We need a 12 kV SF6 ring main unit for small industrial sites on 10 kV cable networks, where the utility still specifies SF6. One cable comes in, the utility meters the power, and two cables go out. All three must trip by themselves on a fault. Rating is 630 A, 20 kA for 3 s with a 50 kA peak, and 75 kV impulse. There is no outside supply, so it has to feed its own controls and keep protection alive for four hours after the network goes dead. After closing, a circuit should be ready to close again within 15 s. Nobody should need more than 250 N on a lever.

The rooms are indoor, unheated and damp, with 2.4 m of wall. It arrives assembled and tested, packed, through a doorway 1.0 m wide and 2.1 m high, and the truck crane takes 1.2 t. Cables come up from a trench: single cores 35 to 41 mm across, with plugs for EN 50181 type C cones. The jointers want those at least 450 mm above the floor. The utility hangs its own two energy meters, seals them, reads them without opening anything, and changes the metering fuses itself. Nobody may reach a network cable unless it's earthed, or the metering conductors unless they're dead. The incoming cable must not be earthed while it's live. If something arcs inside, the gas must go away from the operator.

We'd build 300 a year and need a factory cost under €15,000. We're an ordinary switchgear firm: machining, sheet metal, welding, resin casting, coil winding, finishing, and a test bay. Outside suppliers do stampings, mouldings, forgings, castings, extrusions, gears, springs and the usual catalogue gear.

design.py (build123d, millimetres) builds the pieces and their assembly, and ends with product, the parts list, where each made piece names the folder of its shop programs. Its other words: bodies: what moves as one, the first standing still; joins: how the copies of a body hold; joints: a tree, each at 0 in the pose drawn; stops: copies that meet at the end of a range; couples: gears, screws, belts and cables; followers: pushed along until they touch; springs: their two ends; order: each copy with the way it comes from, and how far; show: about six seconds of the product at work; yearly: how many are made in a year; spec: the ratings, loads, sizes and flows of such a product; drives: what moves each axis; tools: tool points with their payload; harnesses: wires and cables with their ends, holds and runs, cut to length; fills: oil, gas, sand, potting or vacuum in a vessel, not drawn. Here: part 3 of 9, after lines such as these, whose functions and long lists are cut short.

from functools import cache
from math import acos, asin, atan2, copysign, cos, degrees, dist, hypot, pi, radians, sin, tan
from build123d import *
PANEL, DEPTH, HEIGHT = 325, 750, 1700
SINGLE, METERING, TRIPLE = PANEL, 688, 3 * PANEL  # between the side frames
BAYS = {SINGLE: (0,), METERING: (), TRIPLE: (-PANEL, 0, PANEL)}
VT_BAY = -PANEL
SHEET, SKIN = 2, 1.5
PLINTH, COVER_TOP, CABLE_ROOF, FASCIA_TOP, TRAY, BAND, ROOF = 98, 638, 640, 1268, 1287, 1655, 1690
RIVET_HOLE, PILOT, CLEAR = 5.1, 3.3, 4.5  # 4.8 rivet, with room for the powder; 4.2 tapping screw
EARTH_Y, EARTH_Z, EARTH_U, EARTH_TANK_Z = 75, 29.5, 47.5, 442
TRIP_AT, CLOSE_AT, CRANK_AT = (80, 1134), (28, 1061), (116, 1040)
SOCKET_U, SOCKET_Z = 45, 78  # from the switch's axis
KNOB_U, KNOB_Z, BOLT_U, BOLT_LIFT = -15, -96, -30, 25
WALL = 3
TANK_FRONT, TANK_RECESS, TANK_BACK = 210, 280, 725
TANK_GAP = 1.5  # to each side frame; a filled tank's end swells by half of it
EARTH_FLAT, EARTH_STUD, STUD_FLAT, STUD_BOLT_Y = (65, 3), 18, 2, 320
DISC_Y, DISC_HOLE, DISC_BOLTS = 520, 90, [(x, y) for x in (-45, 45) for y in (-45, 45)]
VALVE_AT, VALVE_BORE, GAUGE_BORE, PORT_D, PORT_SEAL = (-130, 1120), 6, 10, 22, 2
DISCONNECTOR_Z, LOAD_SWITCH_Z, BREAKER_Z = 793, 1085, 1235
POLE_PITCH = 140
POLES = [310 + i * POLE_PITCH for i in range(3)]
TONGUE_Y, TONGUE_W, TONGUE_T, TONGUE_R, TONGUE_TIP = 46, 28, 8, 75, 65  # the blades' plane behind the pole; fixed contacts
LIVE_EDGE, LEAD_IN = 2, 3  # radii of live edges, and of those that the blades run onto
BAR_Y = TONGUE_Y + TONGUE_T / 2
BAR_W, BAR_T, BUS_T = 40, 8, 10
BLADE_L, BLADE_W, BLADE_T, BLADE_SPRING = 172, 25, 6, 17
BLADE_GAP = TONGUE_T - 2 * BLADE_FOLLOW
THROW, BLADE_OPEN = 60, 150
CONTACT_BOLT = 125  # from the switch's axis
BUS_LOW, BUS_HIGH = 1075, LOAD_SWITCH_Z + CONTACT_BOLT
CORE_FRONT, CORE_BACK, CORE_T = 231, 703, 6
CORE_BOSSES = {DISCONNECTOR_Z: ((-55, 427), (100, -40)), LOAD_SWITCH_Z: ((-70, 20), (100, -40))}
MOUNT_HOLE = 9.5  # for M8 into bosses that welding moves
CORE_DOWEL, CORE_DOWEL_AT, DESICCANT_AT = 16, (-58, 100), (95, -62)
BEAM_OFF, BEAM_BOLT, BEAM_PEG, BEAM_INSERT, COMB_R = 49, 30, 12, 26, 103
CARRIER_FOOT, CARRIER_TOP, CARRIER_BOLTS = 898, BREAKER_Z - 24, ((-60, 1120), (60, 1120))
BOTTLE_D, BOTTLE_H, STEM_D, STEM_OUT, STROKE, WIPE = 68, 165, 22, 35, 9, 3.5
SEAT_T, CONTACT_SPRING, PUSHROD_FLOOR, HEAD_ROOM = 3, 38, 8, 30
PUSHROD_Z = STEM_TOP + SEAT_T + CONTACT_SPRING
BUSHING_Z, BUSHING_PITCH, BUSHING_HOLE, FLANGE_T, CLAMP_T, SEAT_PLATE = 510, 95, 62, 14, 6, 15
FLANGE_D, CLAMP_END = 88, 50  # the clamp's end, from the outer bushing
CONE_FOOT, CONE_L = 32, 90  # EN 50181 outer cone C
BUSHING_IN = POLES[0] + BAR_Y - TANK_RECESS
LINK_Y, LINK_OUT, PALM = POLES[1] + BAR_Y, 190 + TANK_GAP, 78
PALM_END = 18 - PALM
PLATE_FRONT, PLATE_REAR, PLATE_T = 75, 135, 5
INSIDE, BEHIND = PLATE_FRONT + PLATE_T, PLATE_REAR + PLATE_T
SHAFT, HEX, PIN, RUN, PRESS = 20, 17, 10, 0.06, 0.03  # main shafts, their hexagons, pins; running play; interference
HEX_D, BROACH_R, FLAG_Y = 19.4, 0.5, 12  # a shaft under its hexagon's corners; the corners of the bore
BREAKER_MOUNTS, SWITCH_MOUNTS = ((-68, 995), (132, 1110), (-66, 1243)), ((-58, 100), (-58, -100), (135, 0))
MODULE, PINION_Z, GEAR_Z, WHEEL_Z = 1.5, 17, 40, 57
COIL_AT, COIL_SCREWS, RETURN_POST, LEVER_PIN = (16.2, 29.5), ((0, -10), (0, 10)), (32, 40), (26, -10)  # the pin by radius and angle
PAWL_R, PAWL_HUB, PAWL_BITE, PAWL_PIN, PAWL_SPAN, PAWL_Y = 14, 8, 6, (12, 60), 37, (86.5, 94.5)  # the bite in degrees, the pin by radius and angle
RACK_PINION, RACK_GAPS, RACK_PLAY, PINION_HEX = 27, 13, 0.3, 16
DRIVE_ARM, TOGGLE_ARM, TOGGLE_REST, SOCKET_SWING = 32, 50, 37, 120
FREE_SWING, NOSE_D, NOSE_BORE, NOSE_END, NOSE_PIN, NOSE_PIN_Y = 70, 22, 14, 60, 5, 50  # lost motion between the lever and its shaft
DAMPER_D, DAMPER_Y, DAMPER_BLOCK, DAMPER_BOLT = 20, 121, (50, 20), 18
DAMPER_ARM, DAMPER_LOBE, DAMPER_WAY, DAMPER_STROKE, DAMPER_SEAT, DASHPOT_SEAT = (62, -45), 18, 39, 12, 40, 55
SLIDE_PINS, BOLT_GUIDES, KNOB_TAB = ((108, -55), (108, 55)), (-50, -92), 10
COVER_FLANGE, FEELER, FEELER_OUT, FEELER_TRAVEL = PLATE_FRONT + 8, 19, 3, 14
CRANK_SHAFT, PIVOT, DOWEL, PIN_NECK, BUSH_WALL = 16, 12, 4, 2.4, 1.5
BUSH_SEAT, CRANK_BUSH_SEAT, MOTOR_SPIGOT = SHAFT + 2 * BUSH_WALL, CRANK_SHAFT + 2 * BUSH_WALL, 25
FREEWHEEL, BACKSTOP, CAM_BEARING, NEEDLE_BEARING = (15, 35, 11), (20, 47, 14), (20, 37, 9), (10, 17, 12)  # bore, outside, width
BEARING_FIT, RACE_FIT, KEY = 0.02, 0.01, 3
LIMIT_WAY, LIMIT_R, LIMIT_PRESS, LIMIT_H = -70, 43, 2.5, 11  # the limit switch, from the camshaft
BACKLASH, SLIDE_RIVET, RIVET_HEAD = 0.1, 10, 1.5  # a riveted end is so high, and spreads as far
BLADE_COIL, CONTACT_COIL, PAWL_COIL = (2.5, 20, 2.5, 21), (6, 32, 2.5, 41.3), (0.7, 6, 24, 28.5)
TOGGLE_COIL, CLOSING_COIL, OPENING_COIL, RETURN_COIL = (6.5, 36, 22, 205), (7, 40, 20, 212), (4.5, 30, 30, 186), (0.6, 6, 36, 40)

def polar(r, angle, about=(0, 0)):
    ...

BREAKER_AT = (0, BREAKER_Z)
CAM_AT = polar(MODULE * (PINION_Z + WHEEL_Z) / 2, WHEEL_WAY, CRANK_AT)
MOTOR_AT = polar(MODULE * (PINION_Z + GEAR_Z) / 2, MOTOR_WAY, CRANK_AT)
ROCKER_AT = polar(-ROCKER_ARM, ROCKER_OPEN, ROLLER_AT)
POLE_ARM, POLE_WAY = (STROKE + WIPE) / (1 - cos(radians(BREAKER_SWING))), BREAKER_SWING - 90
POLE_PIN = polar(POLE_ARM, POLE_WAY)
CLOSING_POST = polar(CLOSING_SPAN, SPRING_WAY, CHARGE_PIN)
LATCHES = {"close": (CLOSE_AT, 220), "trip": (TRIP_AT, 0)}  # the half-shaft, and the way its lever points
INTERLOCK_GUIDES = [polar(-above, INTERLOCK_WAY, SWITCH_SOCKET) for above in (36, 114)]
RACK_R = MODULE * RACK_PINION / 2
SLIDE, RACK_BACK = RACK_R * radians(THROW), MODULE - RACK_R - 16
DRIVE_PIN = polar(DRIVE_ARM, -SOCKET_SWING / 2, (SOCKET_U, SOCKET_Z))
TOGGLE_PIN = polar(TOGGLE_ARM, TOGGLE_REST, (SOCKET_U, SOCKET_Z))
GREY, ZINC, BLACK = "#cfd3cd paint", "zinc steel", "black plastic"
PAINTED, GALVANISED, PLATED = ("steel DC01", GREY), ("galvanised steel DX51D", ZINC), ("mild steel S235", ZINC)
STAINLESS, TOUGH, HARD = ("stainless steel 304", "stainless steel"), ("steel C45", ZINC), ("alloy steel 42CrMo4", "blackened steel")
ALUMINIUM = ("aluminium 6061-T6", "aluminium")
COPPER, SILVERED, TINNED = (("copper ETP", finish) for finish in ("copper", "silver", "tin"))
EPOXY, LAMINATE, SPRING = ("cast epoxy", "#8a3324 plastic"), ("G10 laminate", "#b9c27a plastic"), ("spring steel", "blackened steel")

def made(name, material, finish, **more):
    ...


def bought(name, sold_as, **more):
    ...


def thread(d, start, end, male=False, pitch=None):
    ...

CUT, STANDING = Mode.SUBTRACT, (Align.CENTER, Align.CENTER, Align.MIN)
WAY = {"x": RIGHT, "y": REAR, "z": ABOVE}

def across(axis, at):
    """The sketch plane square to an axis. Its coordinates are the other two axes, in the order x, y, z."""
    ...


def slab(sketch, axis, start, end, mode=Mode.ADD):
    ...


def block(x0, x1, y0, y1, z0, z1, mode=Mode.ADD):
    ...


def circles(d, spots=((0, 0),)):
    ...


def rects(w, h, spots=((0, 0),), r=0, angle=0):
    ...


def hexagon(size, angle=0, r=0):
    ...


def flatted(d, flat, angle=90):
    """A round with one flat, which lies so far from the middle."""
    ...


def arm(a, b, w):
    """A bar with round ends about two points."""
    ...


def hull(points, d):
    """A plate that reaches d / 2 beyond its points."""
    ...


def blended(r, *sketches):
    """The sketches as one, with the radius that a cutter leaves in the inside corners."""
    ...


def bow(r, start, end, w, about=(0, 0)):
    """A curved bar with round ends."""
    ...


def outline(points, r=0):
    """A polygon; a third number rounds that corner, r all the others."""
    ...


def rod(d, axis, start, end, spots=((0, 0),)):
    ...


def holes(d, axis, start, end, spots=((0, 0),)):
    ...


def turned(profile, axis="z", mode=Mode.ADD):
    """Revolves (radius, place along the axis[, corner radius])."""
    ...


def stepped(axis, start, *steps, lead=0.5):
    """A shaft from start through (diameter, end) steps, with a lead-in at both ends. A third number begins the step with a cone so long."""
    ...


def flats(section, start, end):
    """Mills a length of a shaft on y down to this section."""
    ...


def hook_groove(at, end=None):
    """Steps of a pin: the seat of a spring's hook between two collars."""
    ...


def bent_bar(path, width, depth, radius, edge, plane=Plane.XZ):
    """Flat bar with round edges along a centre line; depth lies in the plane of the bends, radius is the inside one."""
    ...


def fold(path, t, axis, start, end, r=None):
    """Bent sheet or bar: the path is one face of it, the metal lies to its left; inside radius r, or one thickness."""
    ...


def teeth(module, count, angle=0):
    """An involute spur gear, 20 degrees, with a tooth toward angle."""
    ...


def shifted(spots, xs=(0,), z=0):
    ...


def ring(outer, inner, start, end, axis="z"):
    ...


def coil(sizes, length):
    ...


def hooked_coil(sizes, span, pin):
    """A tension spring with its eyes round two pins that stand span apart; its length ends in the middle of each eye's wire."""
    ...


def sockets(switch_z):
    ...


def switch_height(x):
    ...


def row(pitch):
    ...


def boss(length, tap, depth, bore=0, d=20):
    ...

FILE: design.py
MOUNT_L, CORE_BOSS_L, GAUGE_L, VALVE_L = TANK_FRONT - BEHIND, CORE_FRONT - CORE_T - TANK_FRONT - WALL, 168, 30


@made("Mechanism boss", *STAINLESS, threads=[thread(8, [0, 0, MOUNT_L], [0, 0, MOUNT_L - 18])])
def make_mechanism_boss():
    return boss(MOUNT_L, 8, 18)


@made("Short boss", *STAINLESS, threads=[thread(8, [0, 0, CORE_BOSS_L], [0, 0, 0])])
def make_short_boss():
    return boss(CORE_BOSS_L, 8, CORE_BOSS_L, d=25)


@made("Gauge pipe", *STAINLESS, threads=[thread(13.16, [0, 0, GAUGE_L], [0, 0, GAUGE_L - 14], pitch=1.337)])
def make_gauge_pipe():
    return boss(GAUGE_L, 13.16, 14, GAUGE_BORE, PORT_D)


@made("Valve boss", *STAINLESS, threads=[thread(13.16, [0, 0, VALVE_L], [0, 0, VALVE_L - 14], pitch=1.337)])
def make_valve_boss():
    return boss(VALVE_L, 13.16, 14, VALVE_BORE, PORT_D)


@made("Earth boss", "mild steel S235", GREY, threads=[thread(8, [0, 0, EARTH_Z - SHEET], [0, 0, EARTH_Z - SHEET - 18])])
def make_earth_boss():
    return boss(EARTH_Z - SHEET, 8, 18)


@bought("Filling valve", "SF6 filling valve DN8, self-closing, G1/4, with cap", material="brass", finish="brass", grams=120,
        threads=[thread(13.16, [0, 0, 0], [0, 0, -13], True, 1.337)])
def make_filling_valve():
    with BuildPart() as p:
        stepped("z", -13, (13.16, 0), (20, 22), (28, 42))
        slab(hexagon(27), "z", 0, 10)
        holes(6, "z", -13, 10)
    return p.part


@bought("Port seal", "bonded seal G1/4, 13.7 x 20.6 x 2, stainless ring with EPDM lip", material="stainless steel", finish="steel", grams=2)
def make_port_seal():
    return ring(20.6, 13.7, 0, PORT_SEAL)


@bought("Desiccant", "molecular sieve cartridge 50 x 25, with M8 stud", material="aluminium", finish="aluminium", grams=60, threads=[thread(8, [0, 0, 0], [0, 0, -CORE_T], True)])
def make_desiccant():
    with BuildPart() as p:
        stepped("z", -CORE_T, (8, 0), (50, 25), lead=1)
    return p.part


def o_ring(bore, cord):
    with BuildPart() as p:
        Torus((bore + cord) / 2, cord / 2)
    return p.part


@bought("Shaft O-ring", "ORING 20x3", material="rubber EPDM")
def make_shaft_o_ring():
    return o_ring(20, 3)


@bought("Housing O-ring", "ORING 42x3", material="rubber EPDM")
def make_housing_o_ring():
    return o_ring(42, 3)


@bought("Bushing O-ring", "ORING 70x4", material="rubber EPDM")
def make_bushing_o_ring():
    return o_ring(70, 4)


@bought("Relief O-ring", "ORING 98x4", material="rubber EPDM")
def make_relief_o_ring():
    return o_ring(98, 4)


# ---------------------------------------------------------------- bushings: z = 0 is the tank's outer face
ROD_D, CONE_TIP, TAP_Z = 25, CONE_FOOT + CONE_L, 25
SCREEN, TAP_D = (44, 43, -16, 30), 7
SHED_R, SHED_DRAFT = 2, 12
FLANGE_GROOVE = (35.3, 40.5, 3)  # radii and depth; it stretches the O-ring by 1%, so that it stays in while the bushing is offered up
ROD_KNURL = (35, 55)  # from the outer end; it keys the rod in the resin


def sheds(core, tip, start, pitch, count):
    """Drafted ribs with round tips."""
    apex = tip + SHED_R / sin(radians(SHED_DRAFT)) - SHED_R
    foot = (apex - core) * tan(radians(SHED_DRAFT))
    return [point for z in (start + i * pitch for i in range(count)) for point in ((core, z - foot), (apex, z, SHED_R), (core, z + foot))]


@bought("Bushing screen", "capacitive screen electrode 44 x 46, brass gauze with rolled rims and a 4 mm socket, for casting in", material="brass", finish="brass", grams=16)
def make_bushing_screen():
    """It takes the field off the edge of the tank's hole, and is the tap for a voltage indicator."""
    with BuildPart() as p:
        add(ring(*SCREEN))
        rod(TAP_D, "y", -35, -SCREEN[1] / 2 - 0.1, [(0, TAP_Z)])
        holes(4, "y", -35, -25, [(0, TAP_Z)])
    return p.part


def bushing_body(inside, outside):
    (inner, outer, deep), rim = FLANGE_GROOVE, FLANGE_D / 2
    flange = [(30, -19), (30.5, 0), (inner, 0), (inner, deep), (outer, deep), (outer, 0), (rim, 0), (rim, FLANGE_T - 1), (rim - 1, FLANGE_T), (35, FLANGE_T), (35, CONE_FOOT)]
    with BuildPart() as p:
        turned([(ROD_D / 2, inside[0][1]), *inside, *flange, *outside, (ROD_D / 2, outside[-1][1])])
        add(ring(*SCREEN), mode=CUT)
        holes(TAP_D, "y", -36, -SCREEN[1] / 2 - 0.1, [(0, TAP_Z)])
    return p.part


@made("Cable bushing", *EPOXY)
def make_cable_bushing():
    """EN 50181 outer cone C: 56 to 46 over 90, collar 70."""
    return bushing_body([(19, 4 - BUSHING_IN), *sheds(19, 29, -66, 13, 3), (19, -29)], [(28, CONE_FOOT), (23, CONE_TIP)])


@made("Link bushing", *EPOXY)
def make_link_bushing():
    return bushing_body([(19, -57), *sheds(19, 29, -49, 13, 2), (19, -27)], [(22, 45), *sheds(22, 34, 62, 18, 7), (22, LINK_OUT - 5)])


def rod_end(phase):
    return -BUSHING_IN - phase * POLE_PITCH


def bushing_rod(phase):
    """It reaches from the cone to its own pole."""
    with BuildPart() as p:
        stepped("z", rod_end(phase), (ROD_D, CONE_TIP))
        holes(16, "z", CONE_TIP - 29, CONE_TIP)
        holes(12, "z", rod_end(phase), rod_end(phase) + 22)
    return p.part


def rod_threads(phase):
    return [thread(16, [0, 0, CONE_TIP], [0, 0, CONE_TIP - 29]), thread(12, [0, 0, rod_end(phase)], [0, 0, rod_end(phase) + 22])]


@made("Bushing rod A", *SILVERED, threads=rod_threads(0))
def make_bushing_rod_a():
    return bushing_rod(0)


@made("Bushing rod B", *SILVERED, threads=rod_threads(1))
def make_bushing_rod_b():
    return bushing_rod(1)


@made("Bushing rod C", *SILVERED, threads=rod_threads(2))
def make_bushing_rod_c():
    return bushing_rod(2)


@made("Link bushing rod", *SILVERED, threads=[thread(12, [0, 0, LINK_OUT], [0, 0, LINK_OUT - 22]), thread(10, [0, 0, -PALM], [-ROD_D / 2, 0, -PALM])])
def make_link_bushing_rod():
    with BuildPart() as p:
        stepped("z", -PALM - 17, (ROD_D, LINK_OUT))
        block(0, ROD_D, -ROD_D, ROD_D, -PALM - 17, PALM_END, CUT)
        holes(10, "x", -ROD_D, 0, [(0, -PALM)])
        holes(12, "z", LINK_OUT - 22, LINK_OUT)
    return p.part


def straight_bar(length):
    """40 x 8 with an M10 hole at the origin and an M12 hole along x."""
    with BuildPart() as p:
        block(-BAR_W / 2, length + BAR_W / 2, -BAR_W / 2, BAR_W / 2, 0, BAR_T)
        fillet(p.edges().filter_by(Axis.X), LIVE_EDGE)
        holes(11, "z", 0, BAR_T)
        holes(13.5, "z", 0, BAR_T, [(length, 0)])
    return p.part


def drop(switch_z):
    return switch_z - CONTACT_BOLT - BUSHING_Z


@made("Drop bar short", *SILVERED)
def make_drop_bar_short():
    return straight_bar(drop(DISCONNECTOR_Z))


@made("Drop bar short slanted", *SILVERED)
def make_drop_bar_short_slanted():
    return straight_bar(hypot(drop(DISCONNECTOR_Z), BUSHING_PITCH))


@made("Drop bar long", *SILVERED)
def make_drop_bar_long():
    return straight_bar(drop(LOAD_SWITCH_Z))


@made("Drop bar long slanted", *SILVERED)
def make_drop_bar_long_slanted():
    return straight_bar(hypot(drop(LOAD_SWITCH_Z), BUSHING_PITCH))


PALM_U = PANEL / 2 - TANK_GAP - PALM
BUS_RISE, BUS_SLOPE, BUS_KNEE, BUS_BEND = BUS_HIGH - BUS_LOW, 50, -83, 2 * BAR_W
BUS_PATH = [(VT_BAY - PALM_U - 16, BUS_RISE), (BUS_KNEE - BUS_RISE / tan(radians(BUS_SLOPE)), BUS_RISE), (BUS_KNEE, 0), (PANEL + 20, 0)]
BUS_PLANE = across("y", BUS_T / 2)


@made("Busbar single", *SILVERED)
def make_busbar_single():
    with BuildPart() as p:
        block(-20, PALM_U + 16, 0, BUS_T, -BAR_W / 2, BAR_W / 2)
        fillet(p.edges().filter_by(Axis.X), LIVE_EDGE)
        holes(11, "y", 0, BUS_T, [(0, 0), (PALM_U, 0)])
    return p.part


@made("Busbar triple", *SILVERED)
def make_busbar_triple():
    """Bent on edge, from over the load switch down to the breakers' terminals."""
    with BuildPart() as p:
        bent_bar(BUS_PATH, BUS_T, BAR_W, BUS_BEND, LIVE_EDGE, BUS_PLANE)
        holes(11, "y", 0, BUS_T, [(VT_BAY - PALM_U, BUS_RISE), (VT_BAY, BUS_RISE), (0, 0), (PANEL, 0)])
    return p.part


# ---------------------------------------------------------------- three-position switch
BLADE_PLANES = [y + TONGUE_Y for y in POLES]
COMB_WAY = BLADE_OPEN + THROW - 180
COMB_AT, COMB_W, COMB_T, COMB_END = polar(COMB_R, COMB_WAY), TONGUE_W + 2, 14, CORE_BACK + CORE_T + 0.5
ROTOR_ENDS, JOURNAL_IN = (CORE_FRONT + 1.7, CORE_BACK - 1.7), 28


def beam_ends(along, breaker):
    """A load switch has a second beam on top."""
    return [(BEAM_OFF, along - CONTACT_BOLT)] + [(-along, CONTACT_BOLT + BEAM_OFF)] * (not breaker)


def core_taps(breaker):
    return beam_ends(BEAM_BOLT, breaker) + shifted(CARRIER_BOLTS, z=-DISCONNECTOR_Z) * breaker


def core_plate(breaker, at_rear):
    """An end plate of a core, about the switch's axis. The earth comb passes through the rear one."""
    shaft = BREAKER_Z - DISCONNECTOR_Z
    top = shaft + 30 if breaker else CONTACT_BOLT + BEAM_OFF + 13
    with BuildPart() as p:
        slab(outline([(-84, -30), (25, -171), (72, -171), (116, -50), (116, 75), (74, 120), (74, top - 40), (45, top), (-45, top), (-74, top - 40), (-74, 120), (-84, 75)], 10), "y", 0, CORE_T)
        holes(BUSH_SEAT, "y", 0, CORE_T, [(0, 0)] + [(0, shaft)] * breaker)
        holes(8, "y", 0, CORE_T, core_taps(breaker) + [DESICCANT_AT] * (breaker and at_rear))
        holes(BEAM_PEG, "y", 0, CORE_T, beam_ends(-BEAM_BOLT, breaker))
        if at_rear:
            holes(CORE_DOWEL + 0.5, "y", 0, CORE_T, [CORE_DOWEL_AT])
            slab(rects(COMB_T + 0.3, COMB_W + 0.3, [COMB_AT], angle=COMB_WAY), "y", 0, CORE_T, CUT)
        else:
            holes(9, "y", 0, CORE_T, [COMB_AT])
            holes(MOUNT_HOLE, "y", 0, CORE_T, CORE_BOSSES[DISCONNECTOR_Z if breaker else LOAD_SWITCH_Z])
    return p.part


def plate_threads(d, spots, t):
    return [thread(d, [u, 0, z], [u, t, z]) for u, z in spots]


@made("Breaker core plate", *PLATED, threads=plate_threads(8, core_taps(True), CORE_T))
def make_breaker_core_plate():
    return core_plate(breaker=True, at_rear=False)


@made("Breaker rear core plate", *PLATED, threads=plate_threads(8, [*core_taps(True), DESICCANT_AT], CORE_T))
def make_breaker_rear_core_plate():
    return core_plate(breaker=True, at_rear=True)


@made("Switch core plate", *PLATED, threads=plate_threads(8, core_taps(False), CORE_T))
def make_switch_core_plate():
    return core_plate(breaker=False, at_rear=False)


@made("Switch rear core plate", *PLATED, threads=plate_threads(8, core_taps(False), CORE_T))
def make_switch_rear_core_plate():
    return core_plate(breaker=False, at_rear=True)


@made("Contact insert", "brass C360", "brass", threads=[thread(10, [0, 0, BEAM_INSERT], [0, 0, 0])])
def make_contact_insert():
    return boss(BEAM_INSERT, 10, BEAM_INSERT)


BEAM_INSERTS = [Location((0, y - TONGUE_T / 2, 0), (90, 0, 0)) for y in BLADE_PLANES]


@made("Contact beam", *EPOXY)
def make_contact_beam():
    """The fixed contacts are bolted to inserts that stand proud of its lugs, so that no resin lies in the joints. The origin is on the bolts."""
    with BuildPart() as p:
        slab(rects(22, 36, [(BEAM_OFF, 0)], 4), "y", CORE_FRONT, CORE_BACK)
        for y in (CORE_FRONT, CORE_BACK - 10):
            slab(rects(22, 84, [(BEAM_OFF, 0)], 4), "y", y, y + 10)
        for y in BLADE_PLANES:
            slab(outline([(-18, -16, 12), (BEAM_OFF, -16), (BEAM_OFF, 16), (-18, 16, 12)]), "y", y - TONGUE_T / 2 - BEAM_INSERT + 1, y - TONGUE_T / 2 - 1)
        holes(20, "y", CORE_FRONT, CORE_BACK)
        holes(9, "y", CORE_FRONT, CORE_BACK, [(BEAM_OFF, BEAM_BOLT)])
        for y in (CORE_FRONT - CORE_T, CORE_BACK):
            rod(BEAM_PEG - 0.2, "y", y, y + CORE_T, [(BEAM_OFF, -BEAM_BOLT)])
    return p.part


def tongue(end):
    """A fixed contact of round-edged bar, standing on z."""
    with BuildPart() as p:
        slab(rects(TONGUE_W, TONGUE_T, r=LEAD_IN), "z", TONGUE_TIP, end)
        fillet(p.edges().group_by(Axis.Z)[0], LIVE_EDGE)
    return p.part


@made("Cable contact", *SILVERED)
def make_cable_contact():
    """One corner meets the closed blades, another the earthed ones."""
    t, bolt = TONGUE_T / 2, (0, -CONTACT_BOLT)
    with BuildPart() as p:
        slab(hull([polar(TONGUE_R, BLADE_OPEN + THROW), bolt, polar(TONGUE_R, BLADE_OPEN + 2 * THROW)], TONGUE_W), "y", -t, t)
        fillet(p.edges().filter_by(Plane.XZ), LIVE_EDGE)
        holes(11, "y", -t, t, [bolt])
    return p.part


@made("Bus contact", *SILVERED)
def make_bus_contact():
    with BuildPart() as p:
        add(tongue(CONTACT_BOLT + 18))
        fillet(p.edges().group_by(Axis.Z)[-1], LIVE_EDGE)
        holes(11, "y", -TONGUE_T, TONGUE_T, [(0, CONTACT_BOLT)])
    return p.part


POLE_FOOT = CARRIER_FOOT - DISCONNECTOR_Z - TONGUE_T / 2
POLE_CONTACT_PATH = [(0, TONGUE_TIP), (0, POLE_FOOT), (-TONGUE_Y - 24, POLE_FOOT)]


@made("Pole contact", *SILVERED)
def make_pole_contact():
    """Its foot is bolted under the interrupter."""
    with BuildPart() as p:
        bent_bar(POLE_CONTACT_PATH, TONGUE_W, TONGUE_T, TONGUE_T, LEAD_IN, Plane.YZ)
        fillet(p.edges().group_by(Axis.Z)[0], LIVE_EDGE)
        holes(11, "z", POLE_FOOT - TONGUE_T, POLE_FOOT + TONGUE_T, [(0, -TONGUE_Y)])
    return p.part


COMB_BAR, COMB_TAP = (COMB_R - COMB_T / 2, COMB_R + COMB_T / 2), 16


@made("Earth comb", *SILVERED, threads=[thread(8, [COMB_R, y, 0], [COMB_R, y + way * COMB_TAP, 0]) for y, way in ((CORE_FRONT, 1), (COMB_END, -1))])
def make_earth_comb():
    with BuildPart() as p:
        block(*COMB_BAR, CORE_FRONT, COMB_END, -COMB_W / 2, COMB_W / 2)
        fillet(p.edges().filter_by(Axis.Y).group_by(Axis.X)[-1], LIVE_EDGE)
        with Locations(*(Location((0, y, 0), (0, 90, 0)) for y in BLADE_PLANES)):
            add(tongue(COMB_R))
        for y in (CORE_FRONT, COMB_END - COMB_TAP):
            holes(8, "y", y, y + COMB_TAP, [(COMB_R, 0)])
    return p.part


COMB_ENDS = [(x + COMB_AT[0], switch_height(x) + COMB_AT[1]) for x in BAYS[TRIPLE]]
EARTH_LINK_PATH = [polar(20, 90, COMB_ENDS[0]), (COMB_ENDS[0][0], COMB_ENDS[2][1]), polar(20, 0, COMB_ENDS[2])]
EARTH_LINK_BAR = (EARTH_LINK_PATH, EARTH_FLAT[1], EARTH_FLAT[0], 2 * EARTH_FLAT[0], 1, across("y", EARTH_FLAT[1] / 2))


@made("Earth link", *TINNED)
def make_earth_link():
    """Joins the ends of the three combs in one tank."""
    with BuildPart() as p:
        bent_bar(*EARTH_LINK_BAR)
        holes(9, "y", 0, EARTH_FLAT[1], COMB_ENDS)
    return p.part


@made("Earth lead", *TINNED)
def make_earth_lead():
    """195 mm2 from a comb's end, down the back and along the floor to the earth stud."""
    (w, t), (u, top), low, knee = EARTH_FLAT, COMB_ENDS[1], EARTH_TANK_Z + STUD_FLAT, COMB_END - 30
    way = [(u, knee), (u, DISC_Y - 60), (EARTH_U, STUD_BOLT_Y + 30), (EARTH_U, STUD_BOLT_Y - 17)]
    with BuildPart() as p:
        fold([(knee, low), (COMB_END + t, low), (COMB_END + t, top + 20)], t, "x", u - w / 2, u + w / 2)
        slab(outline([(x - w / 2, y) for x, y in way] + [(x + w / 2, y) for x, y in way[::-1]]), "z", low, low + t)
        holes(9, "y", COMB_END, COMB_END + t, [(u, top)])
        slab(arm((EARTH_U, STUD_BOLT_Y), (EARTH_U, STUD_BOLT_Y - t), 9), "z", low, low + t, CUT)
    return p.part


STUD_FACE, STUD_PALM = TANK_RECESS - 12, (STUD_BOLT_Y - 20, STUD_BOLT_Y + 15)


@made("Earth stud", *COPPER, threads=[thread(8, [0, STUD_FACE, 0], [0, STUD_FACE + 14, 0]), thread(8, [0, STUD_BOLT_Y, STUD_FLAT], [0, STUD_BOLT_Y, -EARTH_STUD / 2])])
def make_earth_stud():
    """Silver-brazed through the tank's wall, so that no earth current flows in the stainless sheet."""
    with BuildPart() as p:
        stepped("y", STUD_FACE, (24, TANK_RECESS), (EARTH_STUD - 0.1, STUD_PALM[1]))
        block(-EARTH_STUD, EARTH_STUD, *STUD_PALM, STUD_FLAT, EARTH_STUD, CUT)
        holes(8, "y", STUD_FACE, STUD_FACE + 14)
        holes(8, "z", -EARTH_STUD, STUD_FLAT, [(0, STUD_BOLT_Y)])
    return p.part


BLADE_ROOM = BLADE_GAP / 2 + BLADE_T + BLADE_SPRING


@made("Switch rotor", *EPOXY)
def make_switch_rotor():
    """Each hub has two windows; a peg on the web between them keeps the blades in place."""
    start, end = ROTOR_ENDS
    hubs = [point for y in BLADE_PLANES for point in ((18, y - 42, 3), (26, y - 34, 3), (26, y + 34, 3), (18, y + 42, 3))]
    journal, tip = (SHAFT - 4 * RUN) / 2, CORE_BACK + CORE_T
    with BuildPart() as p:
        turned([(0, start), (18, start), *hubs, (18, end), (journal, end), (journal, tip, 0.5), (0, tip)], "y")
        for y in BLADE_PLANES:
            for side in (-1, 1):
                block(-26, 26, y + side * BLADE_GAP / 2, y + side * BLADE_ROOM, -BLADE_W / 2 - 0.1, BLADE_W / 2 + 0.1, CUT)
                rod(14, "y", *sorted(y + side * depth for depth in (BLADE_ROOM - 2, BLADE_ROOM)))  # the spring's seat
            rod(7.9, "y", y - TONGUE_T / 2 - 5, y + TONGUE_T / 2 + 5)
        add(make_rotor_drive_journal(), mode=CUT)
    return p.part


RACK_Y = BEHIND + 6.2
PINION_SEAT, ROTOR_SEAT = (RACK_Y + 1, RACK_Y + 13), (ROTOR_ENDS[0], ROTOR_ENDS[0] + JOURNAL_IN)


@made("Rotor drive journal", *TOUGH)
def make_rotor_drive_journal():
    """Its tip runs in the mechanism's rear plate, which sets the rack to the pinion."""
    with BuildPart() as p:
        stepped("y", PLATE_REAR - 1.5, (PIVOT - RUN, PINION_SEAT[0]), (18.3, PINION_SEAT[1]), (SHAFT - RUN, ROTOR_SEAT[0], SEAL_LEAD), (HEX_D, ROTOR_SEAT[1]), lead=1.5)
        flats(hexagon(PINION_HEX + PRESS), *PINION_SEAT)
        flats(hexagon(HEX), *ROTOR_SEAT)
    return p.part


@made("Moving contact", *SILVERED)
def make_moving_contact():
    with BuildPart() as p:
        with BuildSketch():
            SlotOverall(BLADE_L, BLADE_W)
        extrude(amount=BLADE_T)
        fillet(p.edges().filter_by(Plane.XY), LIVE_EDGE)
        holes(8, "z", 0, BLADE_T)
    return p.part


@made("Blade spring", *SPRING)
def make_blade_spring():
    """Presses its blade on with 140 N; a fault current draws the twin blades together much harder."""
    return coil(BLADE_COIL, BLADE_SPRING)


def flanged_bush(bore, length):
    with BuildPart() as p:
        stepped("z", -length, (bore + 2 * BUSH_WALL, 0), (1.5 * bore, 1.5), lead=0.3)
        holes(bore, "z", -length, 1.5)
    return p.part


@bought("Flanged bush", "flanged plain bush 20 x 23 x 11.5, flange 30, bronze", material="sintered bronze", finish="bronze", grams=12)
def make_flanged_bush():
    return flanged_bush(SHAFT, 10)


@bought("Crank bush", "flanged plain bush 16 x 19 x 7.5, flange 24, bronze", material="sintered bronze", finish="bronze", grams=6)
def make_crank_bush():
    return flanged_bush(CRANK_SHAFT, 6)


# ---------------------------------------------------------------- breaker poles
GUIDE_W, GUIDE_T, TERMINAL_H = 86, 36, 20
TERMINAL_BORE, BAND_GROOVE = STEM_D + 1, (STEM_D + 2, -7.1, 7.1)
WEB_Y, WEB_T, SHAFT_BEARING = (POLES[1] + POLES[2]) / 2, 20, (52, 15)
SHAFT_BEARING_Y = WEB_Y + WEB_T / 2 - SHAFT_BEARING[1]
INTERRUPTER = "vacuum interrupter 12 kV 630 A 20 kA"

@made("Pole carrier", "cast epoxy", "#e6e2d6 plastic")
def make_pole_carrier():
    """Three interrupters are bonded into its floor, and their bosses stand 1 proud of it. The terminals are bonded into grooves in its walls,
    which also guide the pushrods. A web between two poles bears the shaft against the contact springs."""
    floor, seat = CARRIER_FOOT + 8, BUS_LOW - TERMINAL_H / 2
    poles = [(0, y) for y in POLES]
    with BuildPart() as p:
        block(-44, 44, CORE_FRONT, CORE_BACK, CARRIER_FOOT + 1, CARRIER_TOP)
        slab(rects(GUIDE_W + 16, GUIDE_T + 16, poles, 4), "z", seat - 12, CARRIER_TOP)
        for y in (CORE_FRONT, CORE_BACK - 10):
            slab(rects(146, 120, [(0, CARRIER_BOLTS[0][1])], 12), "y", y, y + 10)
        slab(rects(74, CORE_BACK - CORE_FRONT - 20, [(0, (CORE_FRONT + CORE_BACK) / 2)], 6), "z", floor, CARRIER_TOP, CUT)
        slab(rects(GUIDE_W, GUIDE_T + 0.3, poles), "z", seat, CARRIER_TOP, CUT)
        slab(outline([(-44, floor), (44, floor), (44, BREAKER_Z + 38, 36), (-44, BREAKER_Z + 38, 36)]), "y", WEB_Y - WEB_T / 2, WEB_Y + WEB_T / 2)
        slab(rects(54, 230, [(y + 69, 1055) for y in POLES], 20), "x", -44, 44, CUT)
        holes(SHAFT_BEARING[0] - 8, "y", WEB_Y - WEB_T / 2, WEB_Y, [BREAKER_AT])
        holes(SHAFT_BEARING[0] + 0.3, "y", SHAFT_BEARING_Y, CORE_BACK, [BREAKER_AT])  # the bearing is bonded in, lined up by the shaft
        holes(41, "z", CARRIER_FOOT, floor, poles)
        holes(9, "y", CORE_FRONT, CORE_BACK, CARRIER_BOLTS)
    return p.part


@bought("Interrupter", INTERRUPTER, material="ceramic and stainless", finish="white", grams=1351.6, threads=[thread(10, [0, 0, 0], [0, 0, 25])])
def make_interrupter():
    with BuildPart() as p:
        stepped("z", 0, (0.6 * BOTTLE_D, 8), (BOTTLE_D, BOTTLE_H))
        holes(10, "z", 0, 25)
        holes(STEM_D + 0.2, "z", BOTTLE_H - 40, BOTTLE_H)
    return p.part


@bought("Interrupter stem", INTERRUPTER, material="silver-plated copper", finish="silver", grams=236.3,
        threads=[thread(10, [0, 0, BOTTLE_H + STEM_OUT], [0, 0, BOTTLE_H + STEM_OUT - 25])])
def make_interrupter_stem():
    top = BOTTLE_H + STEM_OUT
    with BuildPart() as p:
        rod(STEM_D, "z", BOTTLE_H - 40, top)
        holes(10, "z", top - 25, top)
    return p.part


@made("Pole terminal", *SILVERED, threads=[thread(10, [0, BAR_Y, 0], [0, BAR_Y - 20, 0])])
def make_pole_terminal():
    w, t, h = GUIDE_W / 2 - 0.15, GUIDE_T / 2, TERMINAL_H / 2
    with BuildPart() as p:
        slab(outline([(-w, -t), (w, -t), (w, t), (20, t), (20, BAR_Y), (-20, BAR_Y), (-20, t), (-w, t)], 6.5), "z", -h, h)
        holes(TERMINAL_BORE, "z", -h, h)
        holes(BAND_GROOVE[0], "z", *BAND_GROOVE[1:])  # groove for the contact band
        holes(10, "y", BAR_Y - 20, BAR_Y)
    return p.part


@bought("Contact band", "louvred contact band for a 22 mm pin, 1250 A", material="beryllium copper", finish="silver", grams=6)
def make_contact_band():
    return ring(STEM_D + 2, STEM_D, -7, 7)


@made("Contact spring", *SPRING)
def make_contact_spring():
    """1000 N as the contacts meet, 2040 N after the wipe."""
    return coil(CONTACT_COIL, CONTACT_SPRING)


@made("Pole stud", *TOUGH, threads=[thread(10, [0, 0, -20], [0, 0, -3], True)])
def make_pole_stud():
    """Its hexagon seats the contact spring; its head passes through the spring and hangs in the pushrod. The head is live, and domed to ease the field."""
    neck = SEAT_T + CONTACT_SPRING + PUSHROD_FLOOR
    with BuildPart() as p:
        stepped("z", -20, (10, -5), (7.8, 0), (12 - 2 * RUN, neck + 1))
        turned([(0, neck), (9.5, neck), (9.5, neck + 9, 8), (0, neck + 9)])
        slab(hexagon(32), "z", 0, SEAT_T)
    return p.part


POLE_HEX, CRANK_T, CRANK_SLOT, LIFT_PIN, PUSHROD_EDGE = 22, 24, 20.5, 8, 2
POLE_ROLLER, PAD_T = (24, 12), 1.5
CORNER_HOLE, HEX_CORNERS = 4, [polar(12, angle - POLE_WAY) for angle in range(0, 360, 60)]
FORK_FLOOR = BREAKER_Z - PUSHROD_Z + POLE_PIN[1] - POLE_ROLLER[0] / 2 - PAD_T


@made("Pushrod", *LAMINATE)
def make_pushrod():
    """The crank's roller presses on a pad in the fork to close; its pin lifts the fork to open."""
    shaft, t = BREAKER_Z - PUSHROD_Z, GUIDE_T / 2
    pin = shaft + POLE_PIN[1]
    with BuildPart() as p:
        slab(rects(GUIDE_W - 0.3, GUIDE_T, r=PUSHROD_EDGE), "z", 0, pin + 14)
        block(-GUIDE_W / 2, GUIDE_W / 2, -CRANK_T / 2 - 0.2, CRANK_T / 2 + 0.2, FORK_FLOOR, pin + 14, CUT)
        slab(arm((-1, pin), (POLE_PIN[0] + 1, pin), LIFT_PIN + 0.3), "y", -t, t, CUT)
        holes(26, "y", -t, t, [(0, shaft)])
        slab(rects(40, HEAD_ROOM, [(0, PUSHROD_FLOOR + HEAD_ROOM / 2)], 3.5), "y", -t, t, CUT)
        slab(arm((0, 0), (0, t), 12), "z", 0, PUSHROD_FLOOR, CUT)
    return p.part


@made("Pole crank", *ALUMINIUM)
def make_pole_crank():
    """Forked round its roller; it earths roller, pin and pad through the shaft. With the pole shut it stands just short of dead centre."""
    t, gap = CRANK_T / 2, POLE_ROLLER[1] / 2 + 0.2
    with BuildPart() as p:
        slab(blended(8, circles(40), arm((0, 0), (POLE_ARM, 0), POLE_ROLLER[0] - 2)), "y", -t, t)
        block(CRANK_SLOT, 2 * POLE_ARM, -gap, gap, -20, 20, CUT)
        holes(LIFT_PIN, "y", -t, t, [(POLE_ARM, 0)])
        slab(hexagon(POLE_HEX - PRESS, -POLE_WAY), "y", -t, t, CUT)
        holes(CORNER_HOLE, "y", -t, t, HEX_CORNERS)
    return p.part


@bought("Pole roller", "needle track roller NA22/8-2RS, 8 x 24 x 12", material="bearing steel", finish="steel", grams=31)
def make_pole_roller():
    return ring(POLE_ROLLER[0], LIFT_PIN, -POLE_ROLLER[1] / 2, POLE_ROLLER[1] / 2, "y")


@made("Roller pad", *SPRING)
def make_roller_pad():
    with BuildPart() as p:
        slab(rects(50, CRANK_T, [(POLE_PIN[0] / 2, 0)], 6), "z", 0, PAD_T)
    return p.part


HEX_BEARING = "ball bearing 205 with a 22 hexagon bore, 52 x 15, sealed"


@bought("Shaft bearing", HEX_BEARING, material="bearing steel", finish="steel", grams=85)
def make_shaft_bearing():
    return ring(SHAFT_BEARING[0], 34.1, 0, SHAFT_BEARING[1], "y")


@bought("Shaft bearing inner ring", HEX_BEARING, material="bearing steel", finish="steel", grams=55)
def make_shaft_bearing_inner_ring():
    with BuildPart() as p:
        rod(34, "y", 0, SHAFT_BEARING[1])
        slab(hexagon(POLE_HEX), "y", 0, SHAFT_BEARING[1], CUT)
    return p.part


OUTPUT_Y, OUTPUT_SEAT, OUTPUT_FLATS, AUX_FLAT = (120, 130), 18, 14, 5
SEAL_LEAD = 4  # a cone of 15 degrees that opens the O-rings
FLAG_SEAT, FLAG_FLATS, END_TAP = (FLAG_Y + 0.1, FLAG_Y + SHEET), 8, 11
FLAG_THREAD = [thread(6, [0, FLAG_SEAT[0], 0], [0, FLAG_Y + END_TAP, 0])]


@made("Breaker shaft", *TOUGH, threads=FLAG_THREAD)
def make_breaker_shaft():
    """Turned from hexagon bar. Two flats drive it, two carry the flag, and one turns the auxiliary switch."""
    with BuildPart() as p:
        stepped("y", FLAG_SEAT[0], (PIVOT - RUN, OUTPUT_Y[0] - 2), (OUTPUT_SEAT + PRESS, OUTPUT_Y[1], 2), (SHAFT - RUN, CORE_BACK + CORE_T, SEAL_LEAD))
        flats(rects(2 * SHAFT, OUTPUT_FLATS + PRESS), OUTPUT_Y[0] - 2, OUTPUT_Y[1])
        flats(rects(SHAFT, FLAG_FLATS), *FLAG_SEAT)
        slab(hexagon(POLE_HEX), "y", *ROTOR_ENDS)
        block(-6, 6, FLAG_Y, PLATE_FRONT - 2, AUX_FLAT, 6, CUT)
        holes(6, "y", FLAG_Y, FLAG_Y + END_TAP)
    return p.part


# ================================================================ switch mechanism
def slide_slots(width):
    for u, z in SLIDE_PINS:
        slab(arm((u, z - SLIDE + 0.1), (u, z + SLIDE - 0.1), width), "y", 0, PLATE_T, CUT)


def switch_plate(mount_hole):
    slab(outline([(-74, -124), (150, -124), (150, 124), (-74, 124)], 12), "y", 0, PLATE_T)
    holes(SHAFT, "y", 0, PLATE_T, sockets(0))
    holes(mount_hole, "y", 0, PLATE_T, SWITCH_MOUNTS)


DASHPOT_BOLTS = shifted(row(DAMPER_BOLT)[::2], SLIDE_PINS[1][:1], SLIDE_PINS[1][1] + DASHPOT_SEAT)
GUIDE_TAPS = [(BOLT_U, z) for z in BOLT_GUIDES] + shifted(INTERLOCK_GUIDES[:1], z=-DISCONNECTOR_Z)


@made("Switch front plate", *PLATED, threads=plate_threads(5, GUIDE_TAPS, PLATE_T))
def make_switch_front_plate():
    with BuildPart() as p:
        switch_plate(9)
        slide_slots(17)
        holes(5, "y", 0, PLATE_T, GUIDE_TAPS)
        holes(9, "y", 0, PLATE_T, DASHPOT_BOLTS)
    return p.part


@made("Switch rear plate", *PLATED)
def make_switch_rear_plate():
    """The ends of its slots stop the slide and the cranks."""
    with BuildPart() as p:
        switch_plate(MOUNT_HOLE)
        holes(PIVOT, "y", 0, PLATE_T)
        slide_slots(PIVOT + 0.2)
        for socket in sockets(0):
            slab(bow(DRIVE_ARM, 0.1 - SOCKET_SWING / 2, SOCKET_SWING / 2 - 0.1, PIVOT + 0.2, socket), "y", 0, PLATE_T, CUT)
    return p.part


@made("Pillar", "free-cutting steel 11SMnPb30", ZINC, threads=[thread(8, [0, INSIDE, 0], [0, INSIDE + 16, 0]), thread(8, [0, BEHIND + 13, 0], [0, BEHIND - 2, 0], True)])
def make_pillar():
    with BuildPart() as p:
        slab(hexagon(16), "y", INSIDE, PLATE_REAR)
        stepped("y", PLATE_REAR - 1, (8, BEHIND + 13))
        holes(8, "y", INSIDE, INSIDE + 16)
    return p.part


CRANK_Y, TOGGLE_Y, SHUTTER_Y, DRIVE_HEX = (156, 168), 187, 11, (14, 34)
ARM_BORE, ARM_FLAT, ARM_T = 18, 7.5, 10
NOSE_PIN_HOLE = NOSE_PIN - 0.02  # by an undersize dowel reamer


@made("Operating shaft", *TOUGH)
def make_operating_shaft():
    """The socket's nose runs on its front end and drives the cross pin; the flat drives the lock arm."""
    seat = PLATE_FRONT - 0.2
    with BuildPart() as p:
        stepped("y", DRIVE_HEX[1] + 7, (NOSE_BORE - RUN, NOSE_END + 0.2), (ARM_BORE - 0.2, seat - ARM_T), (ARM_BORE + PRESS, seat), (SHAFT - RUN, INSIDE + 0.2),
                (22, PLATE_REAR - 0.2), (SHAFT - RUN, CRANK_Y[0]), (HEX_D, CRANK_Y[1]), lead=1.5)
        holes(NOSE_PIN_HOLE, "x", -NOSE_BORE, NOSE_BORE, [(NOSE_PIN_Y, 0)])
        flats(hexagon(HEX + PRESS), *CRANK_Y)
        block(-9, 9, NOSE_END, seat, ARM_FLAT, 10, CUT)
    return p.part


NOSE_SLOT, NOSE_FLOOR = (NOSE_PIN + 0.5, 4.5), DRIVE_HEX[1] + 6  # width, and half the length between centres


@made("Socket nose", *TOUGH)
def make_socket_nose():
    """Its hexagon takes the lever. The cross pin has 70 degrees of free swing in its slots, so past dead centre the spring runs away from the hand."""
    w, half = NOSE_SLOT
    with BuildPart() as p:
        stepped("y", DRIVE_HEX[0], (16, DRIVE_HEX[1]), (NOSE_D, NOSE_END), lead=1.5)
        flats(hexagon(14), *DRIVE_HEX)
        holes(NOSE_BORE, "y", NOSE_FLOOR, NOSE_END)
        slab(arm((NOSE_PIN_Y, -half), (NOSE_PIN_Y, half), w), "x", -NOSE_D, NOSE_D, CUT)
        with Locations(*(Location((0, NOSE_PIN_Y, 0), (0, 90 + side * FREE_SWING / 2, 0)) for side in (-1, 1))):
            Cylinder(w / 2, 2 * NOSE_D, mode=CUT)
    return p.part


@made("Toggle crank", *TOUGH)
def make_toggle_crank():
    t = (CRANK_Y[1] - CRANK_Y[0]) / 2
    with BuildPart() as p:
        rod(34, "y", -t, t)
        for pin in (polar(DRIVE_ARM, -SOCKET_SWING / 2), polar(TOGGLE_ARM, TOGGLE_REST)):
            slab(arm((0, 0), pin, 2 * PIVOT), "y", -t, t)
            holes(PIVOT, "y", -t, t, [pin])
        slab(hexagon(HEX, r=BROACH_R), "y", -t, t, CUT)
    return p.part


@made("Drive pin", *HARD)
def make_drive_pin():
    with BuildPart() as p:
        stepped("y", PLATE_REAR, (PIVOT - RUN, CRANK_Y[0]), (PIVOT + PRESS, CRANK_Y[1]))
    return p.part


@made("Toggle pin", *HARD)
def make_toggle_pin():
    with BuildPart() as p:
        stepped("y", CRANK_Y[0], (PIVOT + PRESS, CRANK_Y[1]), (17, CRANK_Y[1] + 2.5), *hook_groove(TOGGLE_Y))
    return p.part


@made("Toggle spring", *SPRING)
def make_toggle_spring():
    """Pulls, hooked on both cranks: 890 N at rest, 1670 N at dead centre."""
    return hooked_coil(TOGGLE_COIL, 2 * TOGGLE_PIN[1], PIN)


@made("Switch slide", "structural steel S355", ZINC)
def make_switch_slide():
    """Each drive pin crosses its notch while the handle winds the spring, and picks the slide up past dead centre:
    7 degrees past it to close, 18 to open. At open the other pin stops it, held there by the spring with 2 kN."""
    low, high = DRIVE_PIN[1] - PIVOT / 2 - 0.6, 2 * SOCKET_Z - DRIVE_PIN[1] - SLIDE + PIVOT / 2 + 0.05
    half = [(RACK_BACK, low), (86, low), (86, high), (56, high), (56, high + 16), (121, high + 16)]
    with BuildPart() as p:
        slab(outline([(u, -z) for u, z in half] + half[::-1], 3), "y", 0, 6)
        holes(SLIDE_RIVET, "y", 0, 6, SLIDE_PINS)
        slab(arm((0, -SLIDE - 0.5), (0, SLIDE + 0.5), PIVOT + 0.2), "y", 0, 6, CUT)  # it runs on the rotor's journal
    return p.part


@made("Rack", "structural steel S355", ZINC)
def make_rack():
    """Its back is welded flush with the slide's edge."""
    m, lean = MODULE, tan(radians(20))
    half = pi * m / 4 + RACK_PLAY / 2
    with BuildPart() as p:
        block(RACK_BACK, m - RACK_R, 0, 12, -32, 32)
        gap = [(-RACK_R + x, side * (half + x * lean)) for x, side in ((m, 1), (-1.25 * m, 1), (-1.25 * m, -1), (m, -1))]
        with BuildSketch(across("y", 0)):
            with GridLocations(0, pi * m, 1, RACK_GAPS):
                add(outline(gap))
        extrude(amount=12, dir=WAY["y"], mode=CUT)
    return p.part


def gear(module, count, angle, width, bore):
    with BuildPart() as p:
        slab(teeth(module, count, angle), "y", 0, width)
        slab(bore, "y", 0, width, CUT)
    return p.part


@made("Rack pinion", *HARD)
def make_rack_pinion():
    return gear(MODULE, RACK_PINION, 180, 12, hexagon(PINION_HEX, BLADE_OPEN, BROACH_R))


@made("Slide pin", *TOUGH, set=True, threads=[thread(4, [0, SHUTTER_Y + SKIN, 0], [0, SHUTTER_Y + SKIN + 9, 0])])
def make_slide_pin():
    """It runs in the rear plate's slot, and is riveted into the slide behind."""
    with BuildPart() as p:
        stepped("y", SHUTTER_Y + SKIN, (16, PLATE_REAR - 0.2), (PIVOT, RACK_Y - 6), (SLIDE_RIVET - RUN, RACK_Y), (SLIDE_RIVET + 2 * RIVET_HEAD, RACK_Y + RIVET_HEAD))
        holes(4, "y", SHUTTER_Y, SHUTTER_Y + SKIN + 9)
    return p.part


DASHPOT, DASHPOT_BODY = "double-acting oil dashpot M20 x 1.5, stroke 45, 1.5 kN at 1 m/s, cushioned to 0.3 m/s at both ends, rod with a 16 eye", (36, 118)


@bought("Dashpot", DASHPOT, material="steel", finish="blackened steel", grams=150, threads=[thread(DAMPER_D, *([0, 0, z] for z in DASHPOT_BODY), True, 1.5)])
def make_dashpot():
    """Takes what the spring has to spare out of every throw, before slide and cranks reach their stops."""
    with BuildPart() as p:
        stepped("z", DASHPOT_BODY[0], (DAMPER_D, DASHPOT_BODY[1]), lead=1)
        holes(6.1, "z", DASHPOT_BODY[0], DASHPOT_BODY[1] - 6)
    return p.part


@bought("Dashpot rod", DASHPOT, material="steel", finish="steel", grams=35)
def make_dashpot_rod():
    with BuildPart() as p:
        rod(6, "z", 0, 80)
        rod(24, "y", -5, 5)
        holes(16.1, "y", -5, 5)
    return p.part


@bought("Damper nut", "lock nut M20 x 1.5, 24 across flats, 6 high", material="steel", finish=ZINC, grams=9, threads=[thread(DAMPER_D, [0, 0, 0], [0, 0, 6], pitch=1.5)])
def make_damper_nut():
    return hex_nut(DAMPER_D, 24, 6)


def damper_block(foot):
    """The damper's axis is z; the block stands on a plate at y = foot."""
    w, t = DAMPER_BLOCK
    with BuildPart() as p:
        block(-w / 2, w / 2, -copysign(13.5, foot), foot, -t / 2, t / 2)
        holes(DAMPER_D, "z", -t / 2, t / 2)
        holes(8, "y", *sorted((foot, foot - copysign(14, foot))), row(DAMPER_BOLT)[::2])
    return p.part


def block_threads(foot):
    t = DAMPER_BLOCK[1] / 2
    return [thread(DAMPER_D, [0, 0, t], [0, 0, -t], pitch=1.5)] + [thread(8, [u, foot, 0], [u, foot - copysign(14, foot), 0]) for u in (-DAMPER_BOLT, DAMPER_BOLT)]


@made("Dashpot block", *ALUMINIUM, threads=block_threads(INSIDE - DAMPER_Y))
def make_dashpot_block():
    return damper_block(INSIDE - DAMPER_Y)


@made("Damper block", *ALUMINIUM, threads=block_threads(PLATE_REAR - DAMPER_Y))
def make_damper_block():
    return damper_block(PLATE_REAR - DAMPER_Y)


@made("Shutter", "steel DC01", "black paint")
def make_shutter():
    """Covers the socket that must not be worked, and shows the position in the fascia's windows."""
    with BuildPart() as p:
        slab(outline([(20, -104), (135, -104), (135, 104), (20, 104)], 6), "y", 0, SKIN)
        for side in (-1, 1):
            slab(arm((SOCKET_U, side * SOCKET_Z), (SOCKET_U, side * (SOCKET_Z - SLIDE)), 27), "y", 0, SKIN, CUT)
        holes(CLEAR, "y", 0, SKIN, SLIDE_PINS)
    return p.part


LOCK_ARM, BOLT_Y = 40, PLATE_FRONT - 3.2


@made("Lock arm", *PLATED)
def make_lock_arm():
    """Holds the cover bolt down until the earth shaft has turned; a raised bolt then keeps it from turning back."""
    with BuildPart() as p:
        slab(blended(5, circles(28), hull([(0, 0), *(polar(LOCK_ARM - 7, angle) for angle in (270, 285, 300))], 14)), "y", -ARM_T, 0)
        slab(flatted(ARM_BORE - PRESS, ARM_FLAT), "y", -ARM_T, 0, CUT)
    return p.part


def cover_bolt(switch_z):
    foot, finger, right = CABLE_ROOF + SHEET - BOLT_LIFT - switch_z, -SOCKET_Z - LOCK_ARM - 0.5, BOLT_U + 10
    with BuildPart() as p:
        slab(outline([(BOLT_U - 10, foot, 4), (right, foot, 4), (right, finger - 20, 2), (SOCKET_U + 8, finger - 20, 2), (SOCKET_U + 8, finger, 2),
                      (right, finger, 2), (right, BOLT_GUIDES[0] + 10, 4), (BOLT_U - 10, BOLT_GUIDES[0] + 10, 4)]), "y", 0, 3)
        fold([(KNOB_U + 1.5, -BOLT_Y - KNOB_TAB), (KNOB_U + 1.5, 3), (right - 2, 3)], 3, "z", KNOB_Z - 10, KNOB_Z + 10)
        for z in BOLT_GUIDES:
            slab(arm((BOLT_U, z - 0.1), (BOLT_U, z - BOLT_LIFT + 0.1), 6.2), "y", 0, 3, CUT)
    return p.part


@made("Cover bolt short", *PLATED)
def make_cover_bolt_short():
    return cover_bolt(DISCONNECTOR_Z)


@made("Cover bolt long", *PLATED)
def make_cover_bolt_long():
    return cover_bolt(LOAD_SWITCH_Z)


@bought("Bolt knob", "push-on lever knob 13 x 30, satin chrome, with a spring insert for a 20 x 3 lever", material="ABS", finish="steel", grams=6)
def make_bolt_knob():
    """It pulls off before the fascia is taken down."""
    with BuildPart() as p:
        slab(rects(13, 30, r=3), "z", 1, 17)
        slab(rects(3, 20), "z", 1, KNOB_TAB, CUT)
    return p.part


SPRING_PLUNGER = "weld-on spring plunger 19 x 19 x 55, pin 12, stroke 14, 8 to 16 N"


@bought("Cover feeler", SPRING_PLUNGER, material="mild steel", finish="blackened steel", grams=115)
def make_cover_feeler():
    with BuildPart() as p:
        slab(rects(FEELER, FEELER), "z", -55, 0)
        holes(12.1, "z", -36, 0)
    return p.part


@bought("Cover feeler pin", SPRING_PLUNGER, material="nitrided steel", finish="steel", grams=33)
def make_cover_feeler_pin():
    """As the cable cover leaves, it springs under the raised bolt and keeps it up: the earth stays on until the cover is back."""
    with BuildPart() as p:
        stepped("z", -34, (12, FEELER_OUT))
    return p.part


@bought("Shoulder screw", "shoulder screw 6 x 3.4, M5", material="steel", finish="blackened steel", grams=4, threads=[thread(5, [0, 0, 0], [0, 0, -6], True)])
def make_shoulder_screw():
    with BuildPart() as p:
        stepped("z", -6, (5, 0), (6, 3.4), (10, 8))
        slab(hexagon(3), "z", 5, 8, CUT)
    return p.part


# ================================================================ breaker mechanism
def at_latch(latch, spot):
    (centre, way), (u, z) = LATCHES[latch], spot
    return polar(z, way + 90, polar(u, way, centre))


def at_limit(spot):
    return polar(spot[1], LIMIT_WAY + 90, polar(LIMIT_R + spot[0], LIMIT_WAY, CAM_AT))


def breaker_plate(mount_hole, shaft_hole, cam_hole, rocker_hole, motor_hole, post_hole):
    slab(outline([(-82, 968), (150, 968), (150, BREAKER_Z + 38), (-106, BREAKER_Z + 38), (-106, 1222), (-82, 1205)], 12), "y", 0, PLATE_T)
    for d, spots in ((mount_hole, BREAKER_MOUNTS), (cam_hole, [CAM_AT]), (CRANK_BUSH_SEAT, [CRANK_AT]), (rocker_hole, [ROCKER_AT]), (NEEDLE_SEAT, [TRIP_AT, CLOSE_AT]),
                     (shaft_hole, [BREAKER_AT]), (motor_hole, [MOTOR_AT]), (post_hole, [CLOSING_POST])):
        holes(d, "y", 0, PLATE_T, spots)


RETURN_POSTS = {"close": at_latch("close", RETURN_POST), "trip": polar(PAWL_SPAN, PAWL_PIN[1] + 85, polar(*PAWL_PIN, TRIP_AT))}
AUX_SCREW, COIL_HOLE, POST_D = polar(28, 20), 3.4, 16
NEEDLE_SEAT, CAM_BEARING_SEAT, BACKSTOP_SEAT = NEEDLE_BEARING[1] - BEARING_FIT, CAM_BEARING[1] - BEARING_FIT, BACKSTOP[1] - PRESS
KEY_AT = polar(BACKSTOP[1] / 2, 90, CAM_AT)
